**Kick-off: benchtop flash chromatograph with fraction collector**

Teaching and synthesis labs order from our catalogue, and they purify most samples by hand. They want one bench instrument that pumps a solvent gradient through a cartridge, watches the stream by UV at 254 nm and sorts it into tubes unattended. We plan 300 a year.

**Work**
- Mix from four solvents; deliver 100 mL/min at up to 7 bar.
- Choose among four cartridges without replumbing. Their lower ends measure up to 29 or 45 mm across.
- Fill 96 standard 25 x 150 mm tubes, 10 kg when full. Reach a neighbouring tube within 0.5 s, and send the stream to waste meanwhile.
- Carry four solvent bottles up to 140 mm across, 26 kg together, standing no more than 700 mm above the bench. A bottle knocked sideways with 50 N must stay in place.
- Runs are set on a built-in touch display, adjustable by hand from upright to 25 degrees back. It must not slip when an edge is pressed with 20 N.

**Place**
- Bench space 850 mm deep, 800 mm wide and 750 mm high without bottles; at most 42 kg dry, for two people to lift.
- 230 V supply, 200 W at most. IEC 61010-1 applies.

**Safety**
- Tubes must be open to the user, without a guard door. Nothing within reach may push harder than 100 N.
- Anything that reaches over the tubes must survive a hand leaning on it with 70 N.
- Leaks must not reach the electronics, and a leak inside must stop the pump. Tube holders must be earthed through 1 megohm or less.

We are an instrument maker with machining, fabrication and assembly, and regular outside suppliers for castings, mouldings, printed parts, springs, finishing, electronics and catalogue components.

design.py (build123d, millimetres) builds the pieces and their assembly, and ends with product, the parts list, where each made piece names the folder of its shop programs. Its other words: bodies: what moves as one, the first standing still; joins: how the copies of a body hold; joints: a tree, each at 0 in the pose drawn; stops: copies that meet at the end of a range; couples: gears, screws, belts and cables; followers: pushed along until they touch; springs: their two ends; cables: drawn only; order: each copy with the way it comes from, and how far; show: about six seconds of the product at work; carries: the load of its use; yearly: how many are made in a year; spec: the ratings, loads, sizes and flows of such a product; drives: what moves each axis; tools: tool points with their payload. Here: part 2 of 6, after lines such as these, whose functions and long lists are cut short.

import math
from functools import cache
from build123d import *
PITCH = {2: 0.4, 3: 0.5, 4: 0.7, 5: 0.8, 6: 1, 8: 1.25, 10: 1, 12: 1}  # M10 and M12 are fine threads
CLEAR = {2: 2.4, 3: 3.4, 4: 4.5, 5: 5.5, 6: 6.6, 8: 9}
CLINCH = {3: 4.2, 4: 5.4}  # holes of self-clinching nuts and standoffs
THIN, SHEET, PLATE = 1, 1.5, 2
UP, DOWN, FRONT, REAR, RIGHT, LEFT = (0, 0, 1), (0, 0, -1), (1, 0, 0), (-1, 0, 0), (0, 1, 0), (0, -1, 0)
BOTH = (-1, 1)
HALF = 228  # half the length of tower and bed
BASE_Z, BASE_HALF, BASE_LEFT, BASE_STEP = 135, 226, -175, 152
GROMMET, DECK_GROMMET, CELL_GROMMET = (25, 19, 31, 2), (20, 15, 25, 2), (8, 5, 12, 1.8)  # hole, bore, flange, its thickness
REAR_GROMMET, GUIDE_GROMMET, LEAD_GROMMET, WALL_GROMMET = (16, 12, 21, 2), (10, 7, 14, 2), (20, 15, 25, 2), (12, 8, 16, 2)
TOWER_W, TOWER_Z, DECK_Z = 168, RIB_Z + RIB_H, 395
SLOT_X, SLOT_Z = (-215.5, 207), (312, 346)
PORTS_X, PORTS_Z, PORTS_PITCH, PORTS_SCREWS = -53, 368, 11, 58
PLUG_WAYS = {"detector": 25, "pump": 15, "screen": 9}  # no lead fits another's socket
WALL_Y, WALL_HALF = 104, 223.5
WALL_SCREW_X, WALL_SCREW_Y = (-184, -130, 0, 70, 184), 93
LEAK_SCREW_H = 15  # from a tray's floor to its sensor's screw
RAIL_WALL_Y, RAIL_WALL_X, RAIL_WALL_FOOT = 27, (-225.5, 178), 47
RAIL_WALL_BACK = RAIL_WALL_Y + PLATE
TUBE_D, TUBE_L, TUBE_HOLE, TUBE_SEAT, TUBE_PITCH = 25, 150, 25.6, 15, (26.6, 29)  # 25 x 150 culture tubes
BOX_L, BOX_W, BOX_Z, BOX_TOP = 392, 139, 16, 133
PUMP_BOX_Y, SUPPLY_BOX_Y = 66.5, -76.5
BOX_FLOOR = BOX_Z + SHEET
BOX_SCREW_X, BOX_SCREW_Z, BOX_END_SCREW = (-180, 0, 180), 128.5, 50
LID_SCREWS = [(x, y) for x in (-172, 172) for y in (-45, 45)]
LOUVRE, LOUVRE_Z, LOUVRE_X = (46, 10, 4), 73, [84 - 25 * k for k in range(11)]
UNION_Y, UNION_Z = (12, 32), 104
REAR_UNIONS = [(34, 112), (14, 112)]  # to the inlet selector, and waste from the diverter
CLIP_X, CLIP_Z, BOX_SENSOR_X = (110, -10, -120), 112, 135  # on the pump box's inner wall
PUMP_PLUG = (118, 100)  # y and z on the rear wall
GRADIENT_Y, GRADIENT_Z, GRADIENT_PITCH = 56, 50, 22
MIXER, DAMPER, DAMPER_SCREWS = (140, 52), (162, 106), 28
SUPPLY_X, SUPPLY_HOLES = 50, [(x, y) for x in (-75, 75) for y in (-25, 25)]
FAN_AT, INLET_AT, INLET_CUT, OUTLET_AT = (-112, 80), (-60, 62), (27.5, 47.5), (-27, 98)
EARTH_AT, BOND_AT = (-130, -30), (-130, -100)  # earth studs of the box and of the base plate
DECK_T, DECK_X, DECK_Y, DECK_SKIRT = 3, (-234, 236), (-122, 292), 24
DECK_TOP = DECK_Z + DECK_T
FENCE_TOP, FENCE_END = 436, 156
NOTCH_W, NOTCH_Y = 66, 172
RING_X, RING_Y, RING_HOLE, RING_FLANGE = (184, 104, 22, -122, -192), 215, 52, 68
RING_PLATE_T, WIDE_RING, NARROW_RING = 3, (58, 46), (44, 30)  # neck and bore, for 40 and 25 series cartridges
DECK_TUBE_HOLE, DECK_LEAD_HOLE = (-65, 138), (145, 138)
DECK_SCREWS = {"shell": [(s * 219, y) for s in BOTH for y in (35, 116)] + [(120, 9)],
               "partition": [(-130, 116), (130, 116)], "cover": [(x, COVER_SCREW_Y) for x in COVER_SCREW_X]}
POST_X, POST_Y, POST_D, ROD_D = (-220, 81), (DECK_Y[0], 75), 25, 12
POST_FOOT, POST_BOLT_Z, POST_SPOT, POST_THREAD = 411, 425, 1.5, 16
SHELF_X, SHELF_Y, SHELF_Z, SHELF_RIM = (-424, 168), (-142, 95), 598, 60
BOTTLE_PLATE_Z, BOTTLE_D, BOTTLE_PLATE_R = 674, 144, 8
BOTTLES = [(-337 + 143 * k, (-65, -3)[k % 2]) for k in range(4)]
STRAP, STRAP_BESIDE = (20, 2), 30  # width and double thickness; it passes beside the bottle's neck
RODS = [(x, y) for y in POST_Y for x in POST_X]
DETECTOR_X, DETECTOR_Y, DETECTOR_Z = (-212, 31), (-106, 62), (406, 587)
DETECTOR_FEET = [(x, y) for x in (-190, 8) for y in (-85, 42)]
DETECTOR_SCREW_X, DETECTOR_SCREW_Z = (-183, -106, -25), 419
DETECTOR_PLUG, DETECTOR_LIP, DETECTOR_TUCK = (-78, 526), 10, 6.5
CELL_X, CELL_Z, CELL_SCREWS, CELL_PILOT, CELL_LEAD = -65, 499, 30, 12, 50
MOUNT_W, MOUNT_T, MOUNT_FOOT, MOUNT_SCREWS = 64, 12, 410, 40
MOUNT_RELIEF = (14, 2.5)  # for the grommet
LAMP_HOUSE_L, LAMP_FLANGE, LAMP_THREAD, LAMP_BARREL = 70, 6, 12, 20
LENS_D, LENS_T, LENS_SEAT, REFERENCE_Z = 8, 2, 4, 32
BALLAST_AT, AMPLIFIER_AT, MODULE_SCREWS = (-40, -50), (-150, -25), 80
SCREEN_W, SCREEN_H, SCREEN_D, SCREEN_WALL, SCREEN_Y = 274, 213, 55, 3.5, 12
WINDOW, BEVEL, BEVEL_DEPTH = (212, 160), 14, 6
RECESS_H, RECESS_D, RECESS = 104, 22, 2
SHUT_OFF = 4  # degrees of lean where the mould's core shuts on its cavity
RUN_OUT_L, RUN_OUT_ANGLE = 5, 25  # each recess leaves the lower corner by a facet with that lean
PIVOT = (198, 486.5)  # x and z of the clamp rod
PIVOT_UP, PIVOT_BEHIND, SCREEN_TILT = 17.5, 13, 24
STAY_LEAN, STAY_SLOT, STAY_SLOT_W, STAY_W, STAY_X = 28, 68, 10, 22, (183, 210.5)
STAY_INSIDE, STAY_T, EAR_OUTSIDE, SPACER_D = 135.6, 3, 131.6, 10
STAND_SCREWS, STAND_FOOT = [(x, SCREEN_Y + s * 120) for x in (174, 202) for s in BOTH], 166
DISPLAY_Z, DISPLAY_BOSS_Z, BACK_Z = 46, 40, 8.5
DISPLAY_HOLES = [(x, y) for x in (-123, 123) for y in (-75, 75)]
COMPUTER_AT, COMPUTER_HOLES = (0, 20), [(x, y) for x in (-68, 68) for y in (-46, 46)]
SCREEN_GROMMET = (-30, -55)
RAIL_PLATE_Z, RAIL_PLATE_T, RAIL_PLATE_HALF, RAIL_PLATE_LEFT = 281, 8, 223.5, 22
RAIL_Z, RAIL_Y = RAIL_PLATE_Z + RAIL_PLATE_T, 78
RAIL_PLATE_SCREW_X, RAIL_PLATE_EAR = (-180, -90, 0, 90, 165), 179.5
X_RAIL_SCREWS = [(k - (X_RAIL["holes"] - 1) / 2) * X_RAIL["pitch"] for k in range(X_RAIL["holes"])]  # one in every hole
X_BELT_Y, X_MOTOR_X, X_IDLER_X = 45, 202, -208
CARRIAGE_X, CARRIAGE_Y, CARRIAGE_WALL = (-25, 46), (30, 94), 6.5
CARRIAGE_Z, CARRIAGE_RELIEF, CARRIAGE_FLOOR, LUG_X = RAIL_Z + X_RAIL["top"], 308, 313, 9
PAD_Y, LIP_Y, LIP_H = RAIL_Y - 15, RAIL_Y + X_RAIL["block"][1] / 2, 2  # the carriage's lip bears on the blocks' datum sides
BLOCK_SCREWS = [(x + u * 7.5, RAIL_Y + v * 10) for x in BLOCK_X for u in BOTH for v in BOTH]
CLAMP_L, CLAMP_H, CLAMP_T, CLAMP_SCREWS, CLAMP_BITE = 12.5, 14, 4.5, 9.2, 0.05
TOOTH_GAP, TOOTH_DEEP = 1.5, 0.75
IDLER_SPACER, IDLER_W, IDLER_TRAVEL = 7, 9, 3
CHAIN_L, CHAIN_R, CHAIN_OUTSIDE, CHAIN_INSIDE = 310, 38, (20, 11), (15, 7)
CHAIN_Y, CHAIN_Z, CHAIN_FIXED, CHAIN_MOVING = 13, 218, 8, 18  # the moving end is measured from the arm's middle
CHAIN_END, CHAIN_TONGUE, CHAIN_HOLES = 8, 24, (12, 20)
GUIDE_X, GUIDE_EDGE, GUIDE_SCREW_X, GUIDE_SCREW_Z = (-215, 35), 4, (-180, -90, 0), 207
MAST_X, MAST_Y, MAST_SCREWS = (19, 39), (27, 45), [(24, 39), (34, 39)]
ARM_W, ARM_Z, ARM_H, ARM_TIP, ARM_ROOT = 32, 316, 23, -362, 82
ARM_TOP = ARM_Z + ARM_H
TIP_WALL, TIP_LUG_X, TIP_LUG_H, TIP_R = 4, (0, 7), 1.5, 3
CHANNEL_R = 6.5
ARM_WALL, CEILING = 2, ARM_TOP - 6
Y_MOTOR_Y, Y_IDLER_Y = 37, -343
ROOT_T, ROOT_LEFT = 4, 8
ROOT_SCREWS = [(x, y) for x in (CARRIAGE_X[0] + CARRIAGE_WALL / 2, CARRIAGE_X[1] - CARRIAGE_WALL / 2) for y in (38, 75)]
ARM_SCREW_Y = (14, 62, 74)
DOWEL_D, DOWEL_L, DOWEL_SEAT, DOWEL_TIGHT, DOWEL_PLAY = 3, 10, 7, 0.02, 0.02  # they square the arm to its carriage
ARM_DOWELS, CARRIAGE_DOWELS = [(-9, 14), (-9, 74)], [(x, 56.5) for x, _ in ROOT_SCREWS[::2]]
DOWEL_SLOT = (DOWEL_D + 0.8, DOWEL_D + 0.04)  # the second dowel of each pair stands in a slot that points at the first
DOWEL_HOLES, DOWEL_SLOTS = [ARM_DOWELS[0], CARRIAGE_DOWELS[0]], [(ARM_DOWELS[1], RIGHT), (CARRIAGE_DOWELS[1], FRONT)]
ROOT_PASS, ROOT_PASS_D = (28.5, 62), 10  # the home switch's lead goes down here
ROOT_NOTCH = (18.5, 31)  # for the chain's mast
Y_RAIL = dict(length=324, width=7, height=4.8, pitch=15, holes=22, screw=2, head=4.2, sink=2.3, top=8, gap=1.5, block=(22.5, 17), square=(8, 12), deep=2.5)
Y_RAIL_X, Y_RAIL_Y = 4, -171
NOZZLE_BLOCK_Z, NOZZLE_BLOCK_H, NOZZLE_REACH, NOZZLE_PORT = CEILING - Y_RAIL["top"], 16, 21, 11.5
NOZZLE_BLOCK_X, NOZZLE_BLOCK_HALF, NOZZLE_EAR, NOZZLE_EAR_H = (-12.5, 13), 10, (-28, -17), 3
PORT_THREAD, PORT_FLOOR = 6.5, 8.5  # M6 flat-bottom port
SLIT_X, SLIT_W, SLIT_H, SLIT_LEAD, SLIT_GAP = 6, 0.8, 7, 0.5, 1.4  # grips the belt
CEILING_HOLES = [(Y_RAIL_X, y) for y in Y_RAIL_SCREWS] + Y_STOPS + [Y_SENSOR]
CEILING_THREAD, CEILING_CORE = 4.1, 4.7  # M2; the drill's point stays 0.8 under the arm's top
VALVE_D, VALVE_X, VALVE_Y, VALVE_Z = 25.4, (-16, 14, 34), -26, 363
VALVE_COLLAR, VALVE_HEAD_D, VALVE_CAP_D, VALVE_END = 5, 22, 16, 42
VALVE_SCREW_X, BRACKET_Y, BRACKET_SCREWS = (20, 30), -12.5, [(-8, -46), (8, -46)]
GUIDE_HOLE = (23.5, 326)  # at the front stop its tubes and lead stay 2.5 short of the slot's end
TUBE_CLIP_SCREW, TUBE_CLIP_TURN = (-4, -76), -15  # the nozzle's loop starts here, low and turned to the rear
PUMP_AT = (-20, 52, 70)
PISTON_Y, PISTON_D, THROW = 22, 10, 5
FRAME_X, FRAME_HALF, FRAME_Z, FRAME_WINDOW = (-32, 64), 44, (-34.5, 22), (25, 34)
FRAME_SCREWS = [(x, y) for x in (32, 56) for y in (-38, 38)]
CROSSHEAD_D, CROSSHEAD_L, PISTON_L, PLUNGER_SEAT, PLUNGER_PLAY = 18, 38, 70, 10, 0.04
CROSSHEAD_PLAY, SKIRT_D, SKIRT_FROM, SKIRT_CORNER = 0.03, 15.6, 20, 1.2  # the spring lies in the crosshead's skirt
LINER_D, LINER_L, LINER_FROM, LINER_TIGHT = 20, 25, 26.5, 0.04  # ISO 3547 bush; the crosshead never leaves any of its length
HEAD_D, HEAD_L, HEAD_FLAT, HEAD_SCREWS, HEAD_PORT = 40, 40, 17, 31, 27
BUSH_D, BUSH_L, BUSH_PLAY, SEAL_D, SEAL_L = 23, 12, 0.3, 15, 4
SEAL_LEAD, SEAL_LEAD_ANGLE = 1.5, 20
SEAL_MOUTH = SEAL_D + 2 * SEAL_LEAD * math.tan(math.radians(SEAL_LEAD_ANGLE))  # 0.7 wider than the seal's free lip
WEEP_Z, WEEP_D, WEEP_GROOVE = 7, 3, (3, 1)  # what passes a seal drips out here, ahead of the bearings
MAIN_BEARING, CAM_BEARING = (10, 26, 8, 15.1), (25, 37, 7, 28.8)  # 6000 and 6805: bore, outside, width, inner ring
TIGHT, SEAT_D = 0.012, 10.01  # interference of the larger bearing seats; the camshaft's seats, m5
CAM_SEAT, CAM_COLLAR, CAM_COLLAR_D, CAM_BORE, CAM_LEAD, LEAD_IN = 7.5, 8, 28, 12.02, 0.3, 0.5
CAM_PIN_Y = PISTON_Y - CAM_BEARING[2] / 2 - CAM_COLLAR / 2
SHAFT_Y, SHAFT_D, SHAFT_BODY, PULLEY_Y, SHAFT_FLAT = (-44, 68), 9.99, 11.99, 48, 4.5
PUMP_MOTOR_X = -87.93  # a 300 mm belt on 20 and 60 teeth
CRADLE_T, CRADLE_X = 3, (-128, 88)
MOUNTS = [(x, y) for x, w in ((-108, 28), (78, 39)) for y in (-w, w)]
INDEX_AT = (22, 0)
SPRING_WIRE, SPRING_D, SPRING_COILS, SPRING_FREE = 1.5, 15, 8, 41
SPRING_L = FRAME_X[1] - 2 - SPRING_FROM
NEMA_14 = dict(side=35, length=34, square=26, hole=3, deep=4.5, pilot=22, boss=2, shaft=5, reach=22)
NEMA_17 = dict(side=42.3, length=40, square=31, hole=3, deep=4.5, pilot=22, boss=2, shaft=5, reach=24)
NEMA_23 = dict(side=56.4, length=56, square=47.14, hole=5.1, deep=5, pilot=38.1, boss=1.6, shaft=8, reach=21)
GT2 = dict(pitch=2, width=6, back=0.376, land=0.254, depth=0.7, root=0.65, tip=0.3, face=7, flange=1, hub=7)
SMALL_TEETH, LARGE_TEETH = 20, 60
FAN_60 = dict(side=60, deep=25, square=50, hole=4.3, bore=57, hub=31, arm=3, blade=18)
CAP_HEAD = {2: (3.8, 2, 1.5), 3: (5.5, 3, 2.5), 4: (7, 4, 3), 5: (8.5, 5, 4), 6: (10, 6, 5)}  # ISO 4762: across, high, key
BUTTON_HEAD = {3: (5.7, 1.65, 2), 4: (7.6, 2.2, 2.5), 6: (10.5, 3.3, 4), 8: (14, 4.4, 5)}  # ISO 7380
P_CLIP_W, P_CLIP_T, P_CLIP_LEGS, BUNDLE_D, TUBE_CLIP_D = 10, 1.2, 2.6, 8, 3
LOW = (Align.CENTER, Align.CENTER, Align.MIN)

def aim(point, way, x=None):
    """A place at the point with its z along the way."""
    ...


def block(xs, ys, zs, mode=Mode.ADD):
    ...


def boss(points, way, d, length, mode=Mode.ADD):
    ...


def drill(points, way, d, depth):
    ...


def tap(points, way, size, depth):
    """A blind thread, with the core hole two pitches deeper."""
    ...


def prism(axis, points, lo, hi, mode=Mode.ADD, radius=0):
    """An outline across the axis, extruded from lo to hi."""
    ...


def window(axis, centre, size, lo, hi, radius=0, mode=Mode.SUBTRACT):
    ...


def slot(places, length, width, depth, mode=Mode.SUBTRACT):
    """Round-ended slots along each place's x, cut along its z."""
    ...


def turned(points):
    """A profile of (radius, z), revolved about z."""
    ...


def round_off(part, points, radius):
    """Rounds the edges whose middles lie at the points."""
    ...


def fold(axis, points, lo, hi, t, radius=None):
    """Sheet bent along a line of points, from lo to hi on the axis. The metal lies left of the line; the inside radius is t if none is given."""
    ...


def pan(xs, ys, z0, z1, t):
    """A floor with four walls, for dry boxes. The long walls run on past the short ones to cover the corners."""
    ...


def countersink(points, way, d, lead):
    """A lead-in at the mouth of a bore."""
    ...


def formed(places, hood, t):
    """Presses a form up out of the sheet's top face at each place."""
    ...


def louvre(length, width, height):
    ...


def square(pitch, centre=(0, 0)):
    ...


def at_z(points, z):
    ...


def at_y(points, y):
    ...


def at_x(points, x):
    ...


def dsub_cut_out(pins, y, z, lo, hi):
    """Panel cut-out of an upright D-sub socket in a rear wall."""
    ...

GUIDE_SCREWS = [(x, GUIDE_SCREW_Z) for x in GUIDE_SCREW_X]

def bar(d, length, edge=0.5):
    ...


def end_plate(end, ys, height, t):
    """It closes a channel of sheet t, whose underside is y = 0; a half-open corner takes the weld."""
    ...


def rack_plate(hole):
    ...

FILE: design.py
def make_rack_floor():
    with BuildPart() as floor:
        rack_plate(TUBE_SEAT)
    return floor.part


# ---------------------------------------------------------------- lower boxes


def box_screws(middle, side):
    """Where a box is screwed to its lid: point and outward way."""
    return [((x, middle + side * BOX_W / 2, BOX_SCREW_Z), (0, side, 0)) for x in BOX_SCREW_X] + [((s * BOX_L / 2, middle - side * BOX_END_SCREW, BOX_SCREW_Z), (s, 0, 0)) for s in BOTH]


def louvres(middle, side):
    return [aim((x, middle + side * BOX_W / 2, LOUVRE_Z), (0, side, 0), (0, 0, -side)) for x in LOUVRE_X]


def box_holes(middle, side):
    for point, way in box_screws(middle, side):
        drill([point], tuple(-v for v in way), CLEAR[3], SHEET)
    formed(louvres(middle, side), louvre(*LOUVRE), SHEET)


def p_clip_reach(d):
    """From a P-clip's cable to its screw."""
    return d / 2 + 8


MOUNT_PLACES = [(PUMP_AT[0] + x, PUMP_AT[1] + y) for x, y in MOUNTS]
MIXER_SCREWS = [(MIXER[0], MIXER[1] + s * 11) for s in BOTH]
DAMPER_HOLES = [(DAMPER[0] + s * DAMPER_SCREWS / 2, DAMPER[1]) for s in BOTH]
FLOOR_SCREWS = MOUNT_PLACES + MIXER_SCREWS + DAMPER_HOLES
PUMP_BOX_WALLS = [PUMP_BOX_Y + s * BOX_W / 2 for s in BOTH]
CLIP_SCREWS = [(x, CLIP_Z - p_clip_reach(BUNDLE_D)) for x in CLIP_X]
BOX_SENSOR = (BOX_SENSOR_X, BOX_FLOOR + LEAK_SCREW_H)
GRADIENT_PORTS = [(GRADIENT_Y + (k - 1.5) * GRADIENT_PITCH, GRADIENT_Z) for k in range(4)]
GRADIENT_SCREWS = [(GRADIENT_Y + s * GRADIENT_PITCH, GRADIENT_Z) for s in BOTH]
SUPPLY_SCREWS = [(SUPPLY_X + x, SUPPLY_BOX_Y + y) for x, y in SUPPLY_HOLES]


def make_pump_box():
    """A channel with a plate welded tight to each end: it holds 0.7 L under its lowest hole."""
    (inner, outer), half = PUMP_BOX_WALLS, BOX_L / 2 - SHEET
    with BuildPart() as box:
        fold("X", [(inner, BOX_TOP), (inner, BOX_Z), (outer, BOX_Z), (outer, BOX_TOP)], -half, half, SHEET)
        box_holes(PUMP_BOX_Y, 1)
        drill(at_z(FLOOR_SCREWS, BOX_Z), UP, CLEAR[4], SHEET)
        drill(at_y(CLIP_SCREWS, inner), RIGHT, CLEAR[4], SHEET)
        drill(at_y([BOX_SENSOR], inner), RIGHT, CLEAR[3], SHEET)
    return box.part


def pump_box_end(x):
    with BuildPart() as blank:
        end_plate(blank, PUMP_BOX_WALLS, BOX_TOP - BOX_Z, SHEET)
    return aim((x, 0, BOX_Z), FRONT) * blank.part


def make_pump_box_front():
    x = BOX_L / 2 - SHEET
    with BuildPart() as front:
        add(pump_box_end(x))
        drill([(x, PUMP_BOX_Y - BOX_END_SCREW, BOX_SCREW_Z)], FRONT, CLEAR[3], SHEET)
        drill([(x, y, UNION_Z) for y in UNION_Y], FRONT, 8.2, SHEET)
    return front.part


def make_pump_box_rear():
    x = -BOX_L / 2
    with BuildPart() as rear:
        add(pump_box_end(x))
        drill([(x, PUMP_BOX_Y - BOX_END_SCREW, BOX_SCREW_Z)], FRONT, CLEAR[3], SHEET)
        drill(at_x(REAR_UNIONS, x), FRONT, 8.2, SHEET)
        drill(at_x(GRADIENT_PORTS, x), FRONT, 11, SHEET)
        drill(at_x(GRADIENT_SCREWS, x), FRONT, CLEAR[4], SHEET)
        dsub_cut_out(PLUG_WAYS["pump"], *PUMP_PLUG, x, x + SHEET)
    return rear.part


def make_supply_box():
    wall = (-BOX_L / 2, SHEET - BOX_L / 2)
    with BuildPart() as box:
        pan((-BOX_L / 2, BOX_L / 2), [SUPPLY_BOX_Y + s * BOX_W / 2 for s in BOTH], BOX_Z, BOX_TOP, SHEET)
        box_holes(SUPPLY_BOX_Y, -1)
        drill(at_z(SUPPLY_SCREWS, BOX_Z), UP, CLEAR[4], SHEET)
        drill(at_z([EARTH_AT], BOX_Z), UP, 4, SHEET)
        window("X", INLET_AT, INLET_CUT, *wall)  # IEC C14 inlet with switch and fuse
        drill(at_x([OUTLET_AT], wall[0]), FRONT, 16.2, SHEET)
        drill(at_x(square(FAN_60["square"], FAN_AT), wall[0]), FRONT, CLEAR[4], SHEET)
        slot([aim((wall[0], FAN_AT[0], FAN_AT[1] + 7 * k), FRONT) for k in range(-3, 4)], 38, 4, SHEET)
    return box.part


def make_box_lid():
    x, y, t, drop = BOX_L / 2 - SHEET, BOX_W / 2 - SHEET, SHEET, BOX_SCREW_Z - 4.5 - BASE_Z
    with BuildPart() as lid:  # its four flanges lie against the box's walls, so no air passes from one box to the other
        fold("X", [(y, drop), (y, 0), (-y, 0), (-y, drop)], 4 - x, x - 4, t)
        fold("Y", [(x, drop), (x, 0), (-x, 0), (-x, drop)], 4 - y, y - 4, t)
        window("Z", (0, 0), (310, 112), -t, 0, 8)
        drill([(u, WALL_SCREW_Y - PUMP_BOX_Y, 0) for u in (WALL_SCREW_X[0], WALL_SCREW_X[-1])], DOWN, 9, t)  # for the heads of the partition's outer screws
        drill(at_z(LID_SCREWS, 0), DOWN, CLEAR[3], t)
        for (u, v, z), way in box_screws(0, 1):
            drill([(u, v, z - BASE_Z)], tuple(-w for w in way), CLINCH[3], 2 * t)
    return lid.part


# ---------------------------------------------------------------- deck, posts and shelf


def make_deck():
    (rear, front), (left, right), t, skirt = DECK_X, DECK_Y, DECK_T, DECK_TOP - DECK_SKIRT
    with BuildPart() as deck:
        fold("Y", [(HALF - 1, DECK_TOP), (rear, DECK_TOP), (rear, skirt)], left + 3 * t, right, t)
        for span in ((left, -2), (TOWER_W + 2, right)):  # the front panel stands between these
            fold("Y", [(front, skirt), (front, DECK_TOP), (FENCE_END + t, DECK_TOP)], *span, t)
        fold("X", [(left, FENCE_TOP), (left, DECK_Z), (0, DECK_Z)], rear + 3 * t, FENCE_END, t)
        block((rear, FENCE_END), (left, left + t), (DECK_Z + 3 * t, FENCE_TOP))
        round_off(deck, [(FENCE_END, left, FENCE_TOP)], 20)
        round_off(deck, [(front, right, skirt), (rear, right, skirt)], 14)
        round_off(deck, [(front, left, skirt), (rear, left + 3 * t, skirt), (rear, left, FENCE_TOP)], 5)
        block([PORTS_X + s * (NOTCH_W / 2 + t) for s in BOTH], (NOTCH_Y, right), (DECK_Z, DECK_TOP), Mode.SUBTRACT)
        for s in BOTH:  # a skirt at each side of the notch
            side = PORTS_X + s * (NOTCH_W / 2 - t)
            fold("Y", [(side + s * 3 * t, DECK_TOP), (side, DECK_TOP), (side, skirt)][::s], NOTCH_Y + t, right, t)
        drill([(x, RING_Y, DECK_Z) for x in RING_X], UP, RING_HOLE, t)
        for x in RING_X:  # notches that take the cartridges' tubes
            window("Z", (x, right), (12, 24), DECK_Z, DECK_TOP, 3)
        drill(at_z([p for group in DECK_SCREWS.values() for p in group] + DETECTOR_FEET, DECK_Z), UP, CLEAR[3], t)
        drill(at_z(STAND_SCREWS, DECK_Z), UP, CLEAR[4], t)
        drill(at_z(RODS[2:], DECK_Z), UP, CLEAR[6], t)
        drill(at_z([DECK_TUBE_HOLE, DECK_LEAD_HOLE], DECK_Z), UP, DECK_GROMMET[0], t)
        drill([(x, left, POST_BOLT_Z) for x in POST_X], RIGHT, CLEAR[8], t)
    return deck.part


def ring(neck, bore):
    """A cartridge ring: z = 0 is the underside of its flange."""
    spigot, flange = RING_HOLE / 2 - 0.2, RING_FLANGE / 2
    turned([(bore / 2, -6), (spigot - 0.5, -6), (spigot, -5.5), (spigot, 0), (flange, 0), (flange, 3), (flange - 1, 4), (neck / 2, 4),
            (neck / 2, 11), (neck / 2 - 1, 12), (bore / 2 + 1, 12), (bore / 2, 11)])


def make_wide_ring():
    with BuildPart() as wide:
        ring(*WIDE_RING)
    return wide.part


def make_narrow_ring():
    with BuildPart() as narrow:
        ring(*NARROW_RING)
    return narrow.part


def make_ring_plate():
    tail, r, tip = DECK_Y[1] - RING_Y - 6, RING_FLANGE / 2, 7
    lean = math.asin((r - tip) / tail)
    wide, narrow = (r * math.cos(lean), r * math.sin(lean)), (tip * math.cos(lean), tail + tip * math.sin(lean))
    with BuildPart() as plate:
        with BuildSketch():
            with BuildLine():
                ThreePointArc((-wide[0], wide[1]), (0, -r), wide)
                Line(wide, narrow)
                ThreePointArc(narrow, (0, tail + tip), (-narrow[0], narrow[1]))
                Line((-narrow[0], narrow[1]), (-wide[0], wide[1]))
            make_face()
            Circle(RING_HOLE / 2, mode=Mode.SUBTRACT)
            with Locations((0, tail)):
                Circle(2, mode=Mode.SUBTRACT)  # guides the cartridge's tube
        extrude(amount=RING_PLATE_T)
    return plate.part


def make_thick_post():
    length, bolt = SHELF_Z - POST_FOOT, POST_BOLT_Z - POST_FOOT
    with BuildPart() as post:
        bar(POST_D, length, 1)
        tap([(0, 0, length)], DOWN, 6, POST_THREAD)
        block((-POST_D, POST_D), (0, POST_D), (0, FENCE_TOP - POST_FOOT), Mode.SUBTRACT)  # its step stands on the deck's fence
        drill([(0, 0, bolt)], LEFT, CLEAR[8], POST_D)
        drill([(0, -POST_D / 2, bolt)], RIGHT, 15, 2 * POST_SPOT)
    return post.part


def make_thin_post():
    with BuildPart() as post:
        bar(ROD_D, SHELF_Z - DECK_TOP)
        tap([(0, 0, 0)], UP, 6, POST_THREAD)
        tap([(0, 0, SHELF_Z - DECK_TOP)], DOWN, 6, POST_THREAD)
    return post.part


ROD_L, ROD_STUD = BOTTLE_PLATE_Z - SHELF_Z - PLATE, 12


def make_shelf_rod():
    r = ROD_D / 2
    with BuildPart() as rod:
        turned([(0, -ROD_STUD), (2.3, -ROD_STUD), (3, 0.7 - ROD_STUD), (3, -2), (2.25, -2), (2.25, 0), (r - 0.5, 0), (r, 0.5), (r, ROD_L - 0.5), (r - 0.5, ROD_L), (0, ROD_L)])
        tap([(0, 0, ROD_L)], DOWN, 4, 9)
    return rod.part


def make_shelf():
    """A channel; a plate is welded tight to each end, and the rods' studs are set with thread sealant."""
    (left, right), rim = SHELF_Y, SHELF_Z + SHELF_RIM
    with BuildPart() as shelf:
        fold("X", [(left, rim), (left, SHELF_Z), (right, SHELF_Z), (right, rim)], SHELF_X[0] + PLATE, SHELF_X[1] - PLATE, PLATE)
        drill(at_z(RODS, SHELF_Z), UP, CLEAR[6], PLATE)
    return shelf.part


def make_shelf_end():
    with BuildPart() as end:
        end_plate(end, SHELF_Y, SHELF_RIM, PLATE)
    return end.part


def make_bottle_strap():
    """x = 0 is its middle. Without a bottle it lies double, round shelf and plate."""
    (width, t), (left, right), (low, high) = STRAP, SHELF_Y, (SHELF_Z, BOTTLE_PLATE_Z + SHEET)
    across = (-width / 2, width / 2)
    with BuildPart() as strap:
        block(across, (left - t, right + t), (low - t, high + t))
        block(across, SHELF_Y, (low, high), Mode.SUBTRACT)
        block((-13, 13), (left - t - 6, left - t), (low + 22, low + 52))  # cam buckle
    return strap.part


def make_bottle_plate():
    with BuildPart() as plate:
        window("Z", (sum(SHELF_X) / 2, sum(SHELF_Y) / 2), (SHELF_X[1] - SHELF_X[0], SHELF_Y[1] - SHELF_Y[0]), 0, SHEET, BOTTLE_PLATE_R, Mode.ADD)
        drill(at_z(BOTTLES, 0), UP, BOTTLE_D, SHEET)
        drill(at_z(RODS, 0), UP, CLEAR[4], SHEET)
    return plate.part


# ---------------------------------------------------------------- detector

COVER_SCREWS = [((x, y, DETECTOR_SCREW_Z), (0, s, 0)) for y, s in zip(DETECTOR_Y, BOTH) for x in DETECTOR_SCREW_X]
MOUNT_HOLES = [(CELL_X + s * MOUNT_SCREWS / 2, DETECTOR_SCREW_Z) for s in BOTH]
MODULE_HOLES = [(x, y + s * MODULE_SCREWS / 2) for x, y in (BALLAST_AT, AMPLIFIER_AT) for s in BOTH]
LAMP_SCREWS = [(CELL_X, CELL_Z + s * CELL_SCREWS / 2) for s in BOTH]


def make_detector_chassis():
    (rear, front), (floor, top), t = DETECTOR_X, DETECTOR_Z, SHEET
    left, right = DETECTOR_Y[0] + t, DETECTOR_Y[1] - t
    with BuildPart() as chassis:
        fold("Y", [(rear, top - t), (rear, floor), (front, floor), (front, top - t)], left + 2 * t, right - 2 * t, t)
        fold("X", [(left, floor + 20), (left, floor), (right, floor), (right, floor + 20)], rear + 2 * t, front - 2 * t, t)
        for x in (rear, front - t):
            block((x, x + t), (left + 0.3, right - 0.3), (floor + 2.5 * t, top - 2 * t))
        drill(at_z(DETECTOR_FEET, floor), UP, CLINCH[3], t)
        drill(at_z(MODULE_HOLES, floor), UP, CLEAR[3], t)
        for point, way in COVER_SCREWS + [(p, RIGHT) for p in at_y(MOUNT_HOLES, DETECTOR_Y[1])]:
            drill([point], (0, -way[1], 0), CLINCH[3], 2 * t)
        dsub_cut_out(25, *DETECTOR_PLUG, rear, rear + t)
    return chassis.part


def make_detector_cover():
    (left, right), (floor, top) = DETECTOR_Y, DETECTOR_Z
    lip = right + SHEET + 0.2
    with BuildPart() as cover:  # a lip holds the side, as the brake can't close so deep a channel
        fold("X", [(lip, top - DETECTOR_LIP), (lip, top), (left, top), (left, floor + 3)], *DETECTOR_X, SHEET)
        drill([(x, left, DETECTOR_SCREW_Z) for x in DETECTOR_SCREW_X], RIGHT, CLEAR[3], SHEET)
    return cover.part


def make_detector_side():
    """It carries lamp and cell, and drops out of the cover's lip when the lamp is changed."""
    right, floor, top = DETECTOR_Y[1], DETECTOR_Z[0] + 3, DETECTOR_Z[1] - DETECTOR_LIP + DETECTOR_TUCK
    with BuildPart() as side:
        block(DETECTOR_X, (right - SHEET, right), (floor, top))
        drill([(x, right, DETECTOR_SCREW_Z) for x in DETECTOR_SCREW_X] + at_y(MOUNT_HOLES, right), LEFT, CLEAR[3], SHEET)
        drill([(CELL_X, right, CELL_Z)], LEFT, CELL_PILOT + 1, SHEET)
        drill(at_y(LAMP_SCREWS, right), LEFT, CLEAR[4], SHEET)
        drill([(CELL_X, right, CELL_Z - CELL_LEAD)], LEFT, CELL_GROMMET[0], SHEET)
    return side.part


def make_cell_mount():
    drop = CELL_Z - MOUNT_FOOT
    with BuildPart() as mount:
        Cylinder(MOUNT_W / 2, MOUNT_T, align=LOW)
        block((-MOUNT_W / 2, MOUNT_W / 2), (-drop, 0), (0, MOUNT_T))
        block((-MOUNT_W / 2, MOUNT_W / 2), (-drop, 18 - drop), (3, MOUNT_T), Mode.SUBTRACT)
        drill([(0, 0, 0)], UP, CELL_PILOT, MOUNT_T)
        with PolarLocations(CELL_SCREWS / 2, 4):
            Hole(2)
        drill([(x - CELL_X, z - CELL_Z, 0) for x, z in MOUNT_HOLES], UP, CLEAR[3], 3)
        drill([(0, -CELL_LEAD, 0)], UP, 5.5, MOUNT_T)
        drill([(0, -CELL_LEAD, 0)], UP, *MOUNT_RELIEF)
    return mount.part


LAMP_NOSE = -SHEET - 4


def make_lamp_house():
    r, nose, barrel, seat = CELL_PILOT / 2 - 0.03, LAMP_NOSE, LAMP_BARREL / 2, LENS_D / 2 + 0.05
    with BuildPart() as house:
        turned([(seat, nose), (r - 0.4, nose), (r, nose + 0.4), (r, 0), (20, 0), (20, LAMP_FLANGE), (barrel, LAMP_FLANGE), (barrel, LAMP_HOUSE_L - 0.5), (barrel - 0.5, LAMP_HOUSE_L),
                (6, LAMP_HOUSE_L), (6, LAMP_HOUSE_L - LAMP_THREAD), (5.5, LAMP_HOUSE_L - LAMP_THREAD), (5.5, 15), (3.5, 15), (3.5, nose + LENS_SEAT), (seat, nose + LENS_SEAT)])
        drill([(0, s * CELL_SCREWS / 2, 0) for s in BOTH], UP, CLEAR[4], LAMP_FLANGE)
        drill([(0, 0, REFERENCE_Z)], REAR, 6, barrel)
    return house.part


def make_detector_foot():
    with BuildPart() as foot:
        bar(14, DETECTOR_Z[0] - DECK_TOP)
        Hole(CLEAR[3] / 2)
    return foot.part


# ---------------------------------------------------------------- screen


def tapered(size, radius, z0, z1, taper=1, mode=Mode.ADD, centre=(0, 0)):
    with BuildSketch(Plane.XY.offset(z0)) as outline:
        with Locations(centre):
            RectangleRounded(*size, radius)
    extrude(outline.sketch, amount=z1 - z0, taper=taper, mode=mode)


def screen_room():
    """What the mould's core forms: the inside, and the recesses where the stays pass."""
    wall, inside = SCREEN_WALL, SCREEN_D - 3
    with BuildPart() as room:
        tapered((SCREEN_W - 2 * wall, SCREEN_H - 2 * wall), 2, 0, inside)
        fillet(room.faces().sort_by(Axis.Z)[-1].edges(), 0.9)
        with BuildSketch(Plane.XY.offset(DISPLAY_Z)):
            Rectangle(WINDOW[0] + 4, WINDOW[1] + 4)
        with BuildSketch(Plane.XY.offset(inside)):
            Rectangle(WINDOW[0] + 2 * BEVEL + 2, WINDOW[1] + 2 * BEVEL + 2)
        loft(mode=Mode.SUBTRACT)
        with Locations(*at_z(DISPLAY_HOLES, DISPLAY_BOSS_Z)):
            Cone(3.8, 4.1, inside - DISPLAY_BOSS_Z, align=LOW, mode=Mode.SUBTRACT)
            Cylinder(2, 5.5, align=LOW)  # M3 heat-set inserts
            Cone(1.7, 1.55, inside - DISPLAY_BOSS_Z - 0.5, align=LOW)
    foot, head, out = -SCREEN_H / 2 - 5, RECESS_H - SCREEN_H / 2, SCREEN_W / 2 + 5
    floor, lean, turn = SCREEN_W / 2 - RECESS, RECESS_D * math.tan(math.radians(SHUT_OFF)), math.tan(math.radians(RUN_OUT_ANGLE))
    with BuildPart() as between:  # what stays between the two recesses
        facet = [(floor + run * turn, RUN_OUT_L - SCREEN_H / 2 + run) for run in (-15, 15)] + [(out, SCREEN_H)]
        with BuildSketch():
            Polygon(*facet, *[(-x, y) for x, y in facet[::-1]], align=None)
        extrude(amount=SCREEN_D, taper=-SHUT_OFF)
        tapered((2 * floor, 2 * SCREEN_H), 1, 0, SCREEN_D, -0.6, Mode.INTERSECT)
    with BuildPart() as recesses:
        prism("X", [(foot, 0), (PIVOT_UP + 1, 0), (head + lean / 2, RECESS_D / 2), (head, RECESS_D), (foot + lean, RECESS_D)], -out, out)
        round_off(recesses, [(0, head, RECESS_D)], 8)
        prism("Y", [(-out, 0), (out, 0), (out - lean, RECESS_D), (lean - out, RECESS_D)], foot, SCREEN_H, Mode.INTERSECT)
        add(between.part, mode=Mode.SUBTRACT)
    return room.part, recesses.part


def make_screen_housing():
    with BuildPart() as housing:
        tapered((SCREEN_W, SCREEN_H), 4, 0, SCREEN_D)
        fillet(housing.faces().sort_by(Axis.Z)[-1].edges(), 2.5)
        add(screen_room(), mode=Mode.SUBTRACT)
        with BuildSketch(Plane.XY.offset(SCREEN_D)):
            Rectangle(WINDOW[0] + 2 * BEVEL, WINDOW[1] + 2 * BEVEL)
        with BuildSketch(Plane.XY.offset(SCREEN_D - BEVEL_DEPTH)):
            Rectangle(*WINDOW)
        loft(mode=Mode.SUBTRACT)
        window("Z", (0, 0), WINDOW, DISPLAY_Z, SCREEN_D - BEVEL_DEPTH)  # 10.4 inch display
    return housing.part


def make_screen_back():
    x, top, ear = EAR_OUTSIDE, BACK_Z + PLATE, 11
    with BuildPart() as back:
        fold("Y", [(x, -PIVOT_BEHIND), (x, top), (-x, top), (-x, -PIVOT_BEHIND)], PIVOT_UP - ear, PIVOT_UP + ear, PLATE)
        for s in BOTH:
            boss([(s * x, PIVOT_UP, -PIVOT_BEHIND)], (-s, 0, 0), 2 * ear, PLATE)
        block((7 - x, x - 7), (PIVOT_UP - 15, PIVOT_UP + 15), (BACK_Z, top))
        for span in ((5 - SCREEN_H / 2, PIVOT_UP - ear - 3), (PIVOT_UP + ear + 3, SCREEN_H / 2 - 5)):
            block((-x, x), span, (BACK_Z, top))
        drill([(-x, PIVOT_UP, -PIVOT_BEHIND)], FRONT, CLEAR[6], 2 * x)
        drill(at_z(DISPLAY_HOLES + [(COMPUTER_AT[0] + u, COMPUTER_AT[1] + v) for u, v in COMPUTER_HOLES], BACK_Z), UP, CLEAR[3], PLATE)
        drill(at_z([SCREEN_GROMMET], BACK_Z), UP, GROMMET[0], PLATE)
        slot([aim((16 * k, y, BACK_Z), UP, RIGHT) for k in range(-6, 7) for y in (-86, 86)], 18, 4, PLATE)
    return back.part


STAY_WAY = (-math.sin(math.radians(STAY_LEAN)), 0, math.cos(math.radians(STAY_LEAN)))


def make_screen_stand():
    """Two slotted stays on one foot; y = 0 is the screen's middle."""
    (rear, front), t, out, waist = STAY_X, STAY_T, STAY_INSIDE + STAY_T, PIVOT[1] - 4
    middle = Vector(PIVOT[0], 0, PIVOT[1]) + Vector(STAY_WAY) * STAY_SLOT / 2
    tangent = Vector(PIVOT[0], 0, PIVOT[1]) + Vector(STAY_WAY[2], 0, -STAY_WAY[0]) * STAY_W / 2
    knee = tangent + Vector(STAY_WAY) * ((front - tangent.X) / STAY_WAY[0])
    with BuildPart() as stand:
        fold("X", [(-out, waist), (-out, DECK_TOP), (out, DECK_TOP), (out, waist)], rear + 2 * t, front, t)
        block((STAND_FOOT, front), (11 - out, out - 11), (DECK_TOP, DECK_TOP + t))
        for s in BOTH:
            faces = sorted((s * STAY_INSIDE, s * out))
            prism("Y", [(rear + 2 * t, waist), (front, waist), (front, knee.Z), (tangent.X, tangent.Z), (rear + 2 * t, tangent.Z)], *faces)
            place = aim((middle.X, faces[0], middle.Z), RIGHT, STAY_WAY)
            slot([place], STAY_SLOT + STAY_W, STAY_W, t, Mode.ADD)
            slot([place], STAY_SLOT + STAY_SLOT_W, STAY_SLOT_W, t)
            fold("Z", [(front, s * out), (rear, s * out), (rear, s * (out - 40))][::s], DECK_TOP + 3 * t, waist - 16, t)  # gusset
            prism("X", [(s * (out - 41), DECK_TOP + 17), (s * (out - 17), waist - 16), (s * (out - 41), waist - 16)], rear, rear + t, Mode.SUBTRACT)
        drill([(x, y - SCREEN_Y, DECK_TOP) for x, y in STAND_SCREWS], UP, CLINCH[4], t)
    return stand.part


def make_slot_bush():
    with BuildPart() as bush:  # friction washer; its spigot runs in the stay's slot
        boss([(0, 0, 0)], UP, STAY_W, STAY_INSIDE - EAR_OUTSIDE)
        boss([(0, 0, 0)], UP, STAY_SLOT_W - 0.4, STAY_INSIDE - EAR_OUTSIDE + STAY_T - 0.4)
        Hole(3.1)
    return bush.part


def make_spacer_tube():
    with BuildPart() as tube:
        Cylinder(SPACER_D / 2, 2 * (EAR_OUTSIDE - PLATE))
        Hole(SPACER_D / 2 - SHEET)
    return tube.part

# ---------------------------------------------------------------- collector axes

BELT_RUN = SMALL_TEETH * GT2["pitch"] / (2 * math.pi)
X_BELT_Z = RAIL_Z + IDLER_SPACER + IDLER_W / 2
LUG_Y, LUG_Z = X_BELT_Y - BELT_RUN - GT2["back"], X_BELT_Z - CLAMP_H / 2  # the belt's back lies on the lug
CLAMP_HOLES = [(LUG_X, X_BELT_Z + s * CLAMP_SCREWS / 2) for s in BOTH]


def make_rail_plate():
    """z = 0 is its underside."""
    t = RAIL_PLATE_T
    with BuildPart() as plate:
        block((-RAIL_PLATE_HALF, RAIL_PLATE_HALF), (RAIL_WALL_BACK, WALL_Y), (0, t))
        block((RAIL_PLATE_EAR, RAIL_PLATE_HALF), (RAIL_PLATE_LEFT, WALL_Y), (0, t))
        round_off(plate, [(RAIL_PLATE_EAR, RAIL_WALL_BACK, t / 2)], 6.5)
        drill([(x, RAIL_Y, 0) for x in X_RAIL_SCREWS], UP, 3, t)
        drill([(X_MOTOR_X, X_BELT_Y, 0)], UP, NEMA_17["pilot"] + 0.2, t)
        drill(at_z(square(NEMA_17["square"], (X_MOTOR_X, X_BELT_Y)), 0), UP, CLEAR[3], t)
        slot([Pos(X_IDLER_X, X_BELT_Y, 0)], CLEAR[3] + IDLER_TRAVEL, CLEAR[3], t)
        for y, way in ((WALL_Y, LEFT), (RAIL_WALL_BACK, RIGHT)):
            tap([(x, y, t / 2) for x in RAIL_PLATE_SCREW_X], way, 4, 12)
    return plate.part


def make_arm_carriage():
    """x = 0 is the arm's middle; y and z are the machine's."""
    (rear, front), wall = CARRIAGE_X, CARRIAGE_WALL
    with BuildPart() as carriage:
        block(CARRIAGE_X, CARRIAGE_Y, (CARRIAGE_RELIEF, ARM_TOP))
        block((rear + wall, front - wall), CARRIAGE_Y, (CARRIAGE_FLOOR, ARM_TOP), Mode.SUBTRACT)
        block(CARRIAGE_X, (PAD_Y, CARRIAGE_Y[1]), (CARRIAGE_Z, CARRIAGE_RELIEF))
        block(CARRIAGE_X, (LIP_Y, CARRIAGE_Y[1]), (CARRIAGE_Z - LIP_H, CARRIAGE_Z))
        block((LUG_X - CLAMP_L / 2, LUG_X + CLAMP_L / 2), (CARRIAGE_Y[0], LUG_Y), (LUG_Z, CARRIAGE_RELIEF))
        drill(at_y(CLAMP_HOLES, CARRIAGE_Y[0]), RIGHT, CLEAR[2], LUG_Y - CARRIAGE_Y[0])
        drill(at_z(BLOCK_SCREWS, CARRIAGE_Z), UP, CLEAR[3], CARRIAGE_FLOOR - CARRIAGE_Z)
        drill(at_z(BLOCK_SCREWS, CARRIAGE_FLOOR), DOWN, 6, 4)
        tap(at_z(ROOT_SCREWS, ARM_TOP), DOWN, 3, 8)
        drill(at_z(CARRIAGE_DOWELS, ARM_TOP), DOWN, DOWEL_D - DOWEL_TIGHT, DOWEL_SEAT)
        drill(at_z(CARRIAGE_DOWELS, ARM_TOP), DOWN, DOWEL_D - 0.2, DOWEL_SEAT + 1)
    return carriage.part


def make_root_plate():
    with BuildPart() as plate:
        window("Z", (sum(CARRIAGE_X) / 2, (ROOT_LEFT + ARM_ROOT) / 2), (CARRIAGE_X[1] - CARRIAGE_X[0], ARM_ROOT - ROOT_LEFT), 0, ROOT_T, 2, Mode.ADD)
        block((ROOT_NOTCH[0], CARRIAGE_X[1]), (ROOT_LEFT, ROOT_NOTCH[1]), (0, ROOT_T), Mode.SUBTRACT)
        round_off(plate, [(*ROOT_NOTCH, ROOT_T / 2)], 1)
        drill([(0, Y_MOTOR_Y, 0)], UP, NEMA_14["pilot"] + 0.2, ROOT_T)
        drill(at_z(ROOT_SCREWS, 0), UP, CLEAR[3], ROOT_T)
        drill([(0, y, 0) for y in ARM_SCREW_Y], UP, CLEAR[4], ROOT_T)
        drill(at_z(DOWEL_HOLES, 0), UP, DOWEL_D + DOWEL_PLAY, ROOT_T)
        slot([aim((*at, 0), UP, way) for at, way in DOWEL_SLOTS], *DOWEL_SLOT, ROOT_T)
        drill(at_z(MAST_SCREWS, 0), UP, 3, ROOT_T)
        drill(at_z([ROOT_PASS], 0), UP, ROOT_PASS_D, ROOT_T)
        drill(at_z(square(NEMA_14["square"], (0, Y_MOTOR_Y)), 0), UP, CLEAR[3], ROOT_T)
        with Locations(*at_z(square(NEMA_14["square"], (0, Y_MOTOR_Y)), 0)):
            Cone(3.4, 1.7, 1.7, align=LOW, mode=Mode.SUBTRACT)
    return plate.part


def make_arm():
    """A channel, open downward; z = 0 is its lower edge."""
    inside = CEILING - ARM_Z
    with BuildPart() as arm:
        block((-ARM_W / 2, ARM_W / 2), (ARM_TIP, ARM_ROOT), (0, ARM_H))
        round_off(arm, [(s * ARM_W / 2, ARM_TIP, ARM_H / 2) for s in BOTH], TIP_R)
        window("Z", (0, 0), (ARM_W - 2 * ARM_WALL, -2 * (ARM_TIP + TIP_WALL)), 0, inside, CHANNEL_R)
        block(TIP_LUG_X, (ARM_TIP, ARM_TIP + TIP_WALL), (-TIP_LUG_H, 0))
        drill([(0, Y_MOTOR_Y, inside)], UP, 18, ARM_H)
        drill(at_z([(0, y) for y in ARM_SCREW_Y] + [TUBE_CLIP_SCREW], inside), UP, 4, ARM_H)
        drill(at_z(BRACKET_SCREWS, inside), UP, 3, ARM_H)
        drill(at_z(ARM_DOWELS, inside), UP, DOWEL_D - DOWEL_TIGHT, ARM_H)
        drill(at_z(CEILING_HOLES, inside), UP, 2, CEILING_THREAD)
        drill(at_z(CEILING_HOLES, inside), UP, 2 - PITCH[2], CEILING_CORE)
        slot([aim((0, Y_IDLER_Y, inside), UP, RIGHT)], CLEAR[3] + IDLER_TRAVEL, CLEAR[3], ARM_H)
    return arm.part


NOZZLE_SCREWS = [(Y_RAIL_X + u * Y_RAIL["square"][1] / 2, v * Y_RAIL["square"][0] / 2) for u in BOTH for v in BOTH]


def tooth_places(length):
    count = round(length / GT2["pitch"])
    return [(k - (count - 1) / 2) * GT2["pitch"] for k in range(count)]


SLIT_GAPS = [(SLIT_X, y) for y in tooth_places(2 * NOZZLE_BLOCK_HALF)]
NOSE_Z = ARM_Z - NOZZLE_BLOCK_Z - 0.4


def make_nozzle_block():
    """z = 0 lies on the rail block, which shuts the belt's slit."""
    (rear, front), half, floor, tip = NOZZLE_BLOCK_X, NOZZLE_BLOCK_HALF, -NOZZLE_BLOCK_H, -NOZZLE_REACH - 6
    port, middle, mouth = (NOZZLE_EAR[0], -NOZZLE_REACH, -NOZZLE_PORT), SLIT_X + SLIT_W / 2, SLIT_W / 2 + SLIT_LEAD
    with BuildPart() as carrier:
        block(NOZZLE_BLOCK_X, (-half, half), (floor, 0))
        block((NOZZLE_EAR[0], front), (tip, -half), (floor, NOSE_Z))
        block(NOZZLE_EAR, (tip, -half), (floor, NOSE_Z + NOZZLE_EAR_H))
        round_off(carrier, [(rear, -half, (floor + NOSE_Z) / 2)], 3.2)
        window("Z", (0.1 - BELT_RUN, 0), (3, 2 * half), -SLIT_H, 0)  # the belt's free run
        block((SLIT_X, SLIT_X + SLIT_W), (-half, half), (-SLIT_H, 0), Mode.SUBTRACT)
        prism("Y", [(middle - mouth, 0), (middle, -mouth), (middle + mouth, 0)], -half, half, Mode.SUBTRACT)
        drill(at_z(SLIT_GAPS, 0), DOWN, SLIT_GAP, SLIT_H)  # for the belt's teeth
        drill(at_z(NOZZLE_SCREWS, 0), DOWN, 2.2, NOZZLE_BLOCK_H)
        drill(at_z(NOZZLE_SCREWS, floor), UP, 4.2, NOZZLE_BLOCK_H - 8)
        drill([port], FRONT, 6, PORT_THREAD)
        drill([port], FRONT, 6 - PITCH[6], PORT_FLOOR)  # the ferrule seals on this floor
        drill([port], FRONT, 2.2, -NOZZLE_EAR[0] + 0.5)
        drill([(0, -NOZZLE_REACH, floor)], UP, 2.8, NOZZLE_BLOCK_H - NOZZLE_PORT + 0.5)
        drill([(0, -NOZZLE_REACH, floor)], UP, 3, 3.5)  # reamed for the nozzle
    return carrier.part


NOZZLE_D, NOZZLE_COLLAR = 3.025, (5, 0.8)


def make_nozzle():
    r, (collar, t) = NOZZLE_D / 2, NOZZLE_COLLAR
    with BuildPart() as nozzle:
        turned([(0.8, -3), (1.1, -3), (1.5, -t), (collar / 2, -t), (collar / 2, 0), (r, 0), (r, 2.5), (1.3, 2.8), (0.8, 2.8)])
    return nozzle.part


def make_belt_clamp():
    """z = 0 is the ribbed face; two screws draw it into the belt's teeth."""
    with BuildPart() as clamp:
        window("Z", (0, 0), (CLAMP_L, CLAMP_H), -CLAMP_T, 0, 0, Mode.ADD)
        for x in tooth_places(CLAMP_L):
            window("Z", (x, 0), (TOOTH_GAP, CLAMP_H), -TOOTH_DEEP, 0)
        drill([(0, s * CLAMP_SCREWS / 2, 0) for s in BOTH], DOWN, 2, CLAMP_T)
    return clamp.part


def make_chain_guide():
    with BuildPart() as guide:  # the chain's lower run lies on it
        fold("X", [(RAIL_WALL_Y, GUIDE_SCREW_Z - 6), (RAIL_WALL_Y, CHAIN_Z), (GUIDE_EDGE, CHAIN_Z)], *GUIDE_X, PLATE)
        drill(at_y(GUIDE_SCREWS, RAIL_WALL_Y), LEFT, CLINCH[3], PLATE)
        drill([(CHAIN_FIXED + x, CHAIN_Y, CHAIN_Z) for x in CHAIN_HOLES], DOWN, 3, PLATE)
    return guide.part


MAST_Z = CHAIN_Z + 2 * CHAIN_R


def make_chain_mast():
    (post, heel), head, toe = MAST_Y, ARM_TOP + ROOT_T + PLATE, CHAIN_Y - 8
    with BuildPart() as mast:  # it hangs from the root plate and carries the chain's moving end
        fold("X", [(heel, head), (post, head), (post, MAST_Z), (toe, MAST_Z)], *MAST_X, PLATE)
        block((MAST_X[1], CHAIN_MOVING + CHAIN_TONGUE + 1), (toe, CHAIN_Y + 8), (MAST_Z - PLATE, MAST_Z))
        drill(at_z(MAST_SCREWS, head), DOWN, CLEAR[3], PLATE)
        drill([(CHAIN_MOVING + x, CHAIN_Y, MAST_Z) for x in CHAIN_HOLES], DOWN, 3, PLATE)
    return mast.part


IDLER_POST_L = IDLER_SPACER + IDLER_W


def make_idler_post():
    with BuildPart() as post:
        turned([(0, 0.3), (2.2, 0.3), (2.48, 0.6), (2.48, IDLER_POST_L), (4.5, IDLER_POST_L), (4.5, IDLER_POST_L + 1), (0, IDLER_POST_L + 1)])
        tap([(0, 0, 0.3)], UP, 3, 9)
    return post.part


def make_idler_spacer():
    with BuildPart() as spacer:
        bar(8, IDLER_SPACER, 0.2)
        Hole(2.55)
    return spacer.part


def make_valve_bracket():
    wall = (BRACKET_Y, BRACKET_Y + SHEET)
    with BuildPart() as bracket:
        fold("X", [(-52, ARM_TOP), (wall[1], ARM_TOP), (wall[1], VALVE_Z)], -14, 14, SHEET)
        block((VALVE_X[0], VALVE_END), wall, (ARM_TOP + 5, VALVE_Z + 10))
        block((ARM_W / 2 + 0.5, VALVE_END), wall, (SLOT_Z[0] - 1, VALVE_Z))
        drill(at_z(BRACKET_SCREWS, ARM_TOP), UP, CLEAR[3], SHEET)
        drill([(x, wall[0], VALVE_Z) for x in VALVE_SCREW_X], RIGHT, CLEAR[3], SHEET)
        drill(at_y([GUIDE_HOLE], wall[0]), RIGHT, GUIDE_GROMMET[0], SHEET)
    return bracket.part


# ---------------------------------------------------------------- pump

HEAD_HOLES = [(s * PISTON_Y + v * HEAD_SCREWS / 2, 0) for s in BOTH for v in BOTH]
CRADLE_Z = FRAME_Z[0] - CRADLE_T


def make_pump_frame():
    with BuildPart() as frame:
        block(FRAME_X, (-FRAME_HALF, FRAME_HALF), FRAME_Z)
        window("Z", (0, 0), (2 * FRAME_WINDOW[0], 2 * FRAME_WINDOW[1]), *FRAME_Z, 6.5)
        for s in BOTH:
            drill([(0, s * FRAME_HALF, 0)], (0, -s, 0), MAIN_BEARING[1] - TIGHT, MAIN_BEARING[2])
            drill([(0, s * FRAME_HALF, 0)], (0, -s, 0), 22, FRAME_HALF)
            countersink([(0, s * FRAME_HALF, 0)], (0, -s, 0), MAIN_BEARING[1] - TIGHT, LEAD_IN)
        mouths = [(FRAME_X[1], s * PISTON_Y, 0) for s in BOTH]
        drill(mouths, REAR, CROSSHEAD_D + 0.5, FRAME_X[1])
        drill(mouths, REAR, LINER_D, FRAME_X[1] - LINER_FROM)
        countersink(mouths, REAR, LINER_D, LEAD_IN)
        tap(at_x(HEAD_HOLES, FRAME_X[1]), REAR, 4, 12)
        tap(at_z(FRAME_SCREWS, FRAME_Z[0]), UP, 4, 11)
        tap([(INDEX_AT[0], FRAME_HALF, INDEX_AT[1] + 12)], LEFT, 2, 5)
    return frame.part


def make_pump_cradle():
    t, side, motor = CRADLE_T, FRAME_HALF, NEMA_23
    with BuildPart() as cradle:
        fold("X", [(-side, CRADLE_Z), (side + t, CRADLE_Z), (side + t, 32)], PUMP_MOTOR_X - 32, PUMP_MOTOR_X + 32, t)
        block(CRADLE_X, (-side - 2, side - 6), (CRADLE_Z, FRAME_Z[0]))
        block((PUMP_MOTOR_X + 36, CRADLE_X[1]), (0, side + 2), (CRADLE_Z, FRAME_Z[0]))
        window("Z", (CRADLE_X[1], 0), (2 * (CRADLE_X[1] - FRAME_X[1] - 6), 62), CRADLE_Z, FRAME_Z[0], 3)  # for the inlet valves
        window("Z", (-10, 0), (60, 50), CRADLE_Z, FRAME_Z[0], 6)
        drill(at_z(MOUNTS, CRADLE_Z), UP, CLEAR[4], t)
        slot([Pos(x, y, CRADLE_Z) for x, y in FRAME_SCREWS], 8, CLEAR[4], t)  # the frame slides to tighten the belt
        drill([(PUMP_MOTOR_X, side, 0)], RIGHT, motor["pilot"] + 0.3, t)
        drill(at_y(square(motor["square"], (PUMP_MOTOR_X, 0)), side), RIGHT, CLEAR[5], t)
    return cradle.part


SEAT_Y = FRAME_HALF - MAIN_BEARING[2]


def make_camshaft():
    """Its body carries the eccentrics; the main bearings stop on its shoulders."""
    (foot, top), r, seat, body = SHAFT_Y, SHAFT_D / 2, SEAT_D / 2, SHAFT_BODY / 2
    with BuildPart() as shaft:
        turned([(0, foot), (4.5, foot), (seat, foot + LEAD_IN), (seat, -SEAT_Y), (body, -SEAT_Y), (body, SEAT_Y), (seat, SEAT_Y), (seat, FRAME_HALF), (r, FRAME_HALF), (r, top - LEAD_IN), (4.5, top), (0, top)])
        drill([(-6, 0, s * CAM_PIN_Y) for s in BOTH], FRONT, 3, 12)
        block((SHAFT_FLAT, 6), (-5, 5), (PULLEY_Y - 1, PULLEY_Y + 9), Mode.SUBTRACT)
    return shaft.part


def make_eccentric():
    """z = 0 is the shoulder; the shaft passes at x = -THROW."""
    seat, collar = (CAM_BEARING[0] + TIGHT) / 2, CAM_COLLAR_D / 2
    with BuildPart() as cam:
        turned([(0, -CAM_COLLAR), (collar - 0.5, -CAM_COLLAR), (collar, 0.5 - CAM_COLLAR), (collar, 0), (seat, 0), (seat, CAM_SEAT - 0.5), (seat - 0.5, CAM_SEAT), (0, CAM_SEAT)])
        drill([(-THROW, 0, CAM_SEAT)], DOWN, CAM_BORE, CAM_SEAT + CAM_COLLAR)
        for z, way in ((CAM_SEAT, DOWN), (-CAM_COLLAR, UP)):
            countersink([(-THROW, 0, z)], way, CAM_BORE, CAM_LEAD)
        drill([(-collar, 0, -CAM_COLLAR / 2)], FRONT, 3, CAM_COLLAR_D)
        for s in BOTH:
            countersink([(s * collar, 0, -CAM_COLLAR / 2)], (-s, 0, 0), 3, LEAD_IN)
    return cam.part


def make_piston():
    """The crosshead, a cup that takes all of the cam's side load; a ceramic plunger is bonded into it."""
    with BuildPart() as piston:
        bar(CROSSHEAD_D - CROSSHEAD_PLAY, CROSSHEAD_L)
        drill([(0, 0, CROSSHEAD_L)], DOWN, SKIRT_D, CROSSHEAD_L - SKIRT_FROM)
        fillet(piston.edges().filter_by(GeomType.CIRCLE).filter_by_position(Axis.Z, SKIRT_FROM - 0.1, SKIRT_FROM + 0.1), SKIRT_CORNER)
        drill([(0, 0, SKIRT_FROM)], DOWN, PISTON_D + PLUNGER_PLAY, PLUNGER_SEAT)
        countersink([(0, 0, SKIRT_FROM)], DOWN, PISTON_D + PLUNGER_PLAY, LEAD_IN)
    return piston.part


def make_piston_spring():
    with BuildPart() as spring:
        bar(SPRING_D, SPRING_L, 0.7)
        Hole(SPRING_D / 2 - SPRING_WIRE)
    return spring.part


def make_guide_bush():
    """It centres the head and backs the seal; the plunger runs clear of its bore."""
    spigot, r, bore, nose, shoulder = LINER_D / 2 - 0.03, BUSH_D / 2 - 0.03, (PISTON_D + BUSH_PLAY) / 2, SEAL_D / 2 - 0.05, BUSH_L - SEAL_LEAD
    (low, high), deep = [WEEP_Z + s * WEEP_GROOVE[0] / 2 for s in BOTH], WEEP_GROOVE[1]
    with BuildPart() as bush:
        turned([(bore, -2), (spigot - 0.3, -2), (spigot, -1.7), (spigot, 0), (r, 0), (r, low), (r - deep, low), (r - deep, high), (r, high), (r, shoulder - 0.5), (r - 0.5, shoulder),
                (nose, shoulder), (nose, BUSH_L), (bore, BUSH_L), (bore, high), (bore + deep, high), (bore + deep, low), (bore, low)])
        drill([(0, -r, WEEP_Z)], RIGHT, WEEP_D - 0.5, BUSH_D)
    return bush.part


def make_pump_head():
    r, chamber, shoulder = HEAD_D / 2, PISTON_D / 2 + 0.25, BUSH_L - SEAL_LEAD
    with BuildPart() as head:
        turned([(BUSH_D / 2 + 0.5, 0), (r - 0.5, 0), (r, 0.5), (r, HEAD_L - 1), (r - 1, HEAD_L), (0, HEAD_L), (0, HEAD_PORT + 5), (chamber, HEAD_PORT + 5),
                (chamber, BUSH_L + SEAL_L), (SEAL_D / 2, BUSH_L + SEAL_L), (SEAL_D / 2, BUSH_L), (SEAL_MOUTH / 2, shoulder), (BUSH_D / 2, shoulder), (BUSH_D / 2, 0.5)])
        drill([(s * HEAD_SCREWS / 2, 0, 0) for s in BOTH], UP, CLEAR[4], HEAD_L)
        drill([(0, 0, WEEP_Z)], LEFT, WEEP_D, r)
        for s in BOTH:  # seats and ports of the check valves
            block((-r, r), (s * HEAD_FLAT, s * r), (HEAD_PORT - 9, HEAD_L), Mode.SUBTRACT)
            tap([(0, s * HEAD_FLAT, HEAD_PORT)], (0, -s, 0), 10, 8)
            drill([(0, s * HEAD_FLAT, HEAD_PORT)], (0, -s, 0), 2.5, HEAD_FLAT)
    return head.part


# ---------------------------------------------------------------- fasteners


def hexagon(flats, z0, z1, mode=Mode.ADD):
    r = flats / math.sqrt(3)
    prism("Z", [(r * math.cos(k * math.pi / 3), r * math.sin(k * math.pi / 3)) for k in range(6)], z0, z1, mode)


def disc(d, z0, z1, mode=Mode.ADD):
    boss([(0, 0, z0)], UP, d, z1 - z0, mode)


@cache
def make_ring(bore, outside, height):
    """A washer, sleeve or seal."""
    with BuildPart() as part:
        disc(outside, 0, height)
        Hole(bore / 2)
    return part.part


@cache
def make_cap_screw(size, length):
    d, h, key = CAP_HEAD[size]
    with BuildPart() as screw:
        turned([(0, -length), (size / 2, -length), (size / 2, 0), (d / 2, 0), (d / 2, 0.9 * h), (d / 2 - 0.1 * h, h), (0, h)])
        hexagon(key, 0.45 * h, h, Mode.SUBTRACT)
    return screw.part


@cache
def make_button_screw(size, length):
    d, h, key = BUTTON_HEAD[size]
    with BuildPart() as screw:
        with BuildSketch(Plane.XZ):
            with BuildLine():
                Polyline((0.2 * d, h), (0, h), (0, -length), (size / 2, -length), (size / 2, 0), (d / 2, 0), (d / 2, 0.15 * h))
                ThreePointArc((d / 2, 0.15 * h), (0.37 * d, 0.68 * h), (0.2 * d, h))
            make_face()
        revolve(axis=Axis.Z)
        hexagon(key, 0.35 * h, h, Mode.SUBTRACT)
    return screw.part


def make_countersunk_screw():
    with BuildPart() as screw:  # ISO 10642 M3 x 8
        turned([(0, -8), (1.5, -8), (1.5, -1.86), (3.36, 0), (0, 0)])
        hexagon(2, -1.2, 0, Mode.SUBTRACT)
    return screw.part


def make_tapping_screw():
    with BuildPart() as screw:  # 2.9 x 9.5
        turned([(0, -9.5), (0.6, -9.5), (1.45, -8), (1.45, 0), (2.75, 0), (2.75, 1.5), (1.8, 2.4), (0, 2.4)])
        for size in ((0.6, 3), (3, 0.6)):
            window("Z", (0, 0), size, 1, 2.4)
    return screw.part
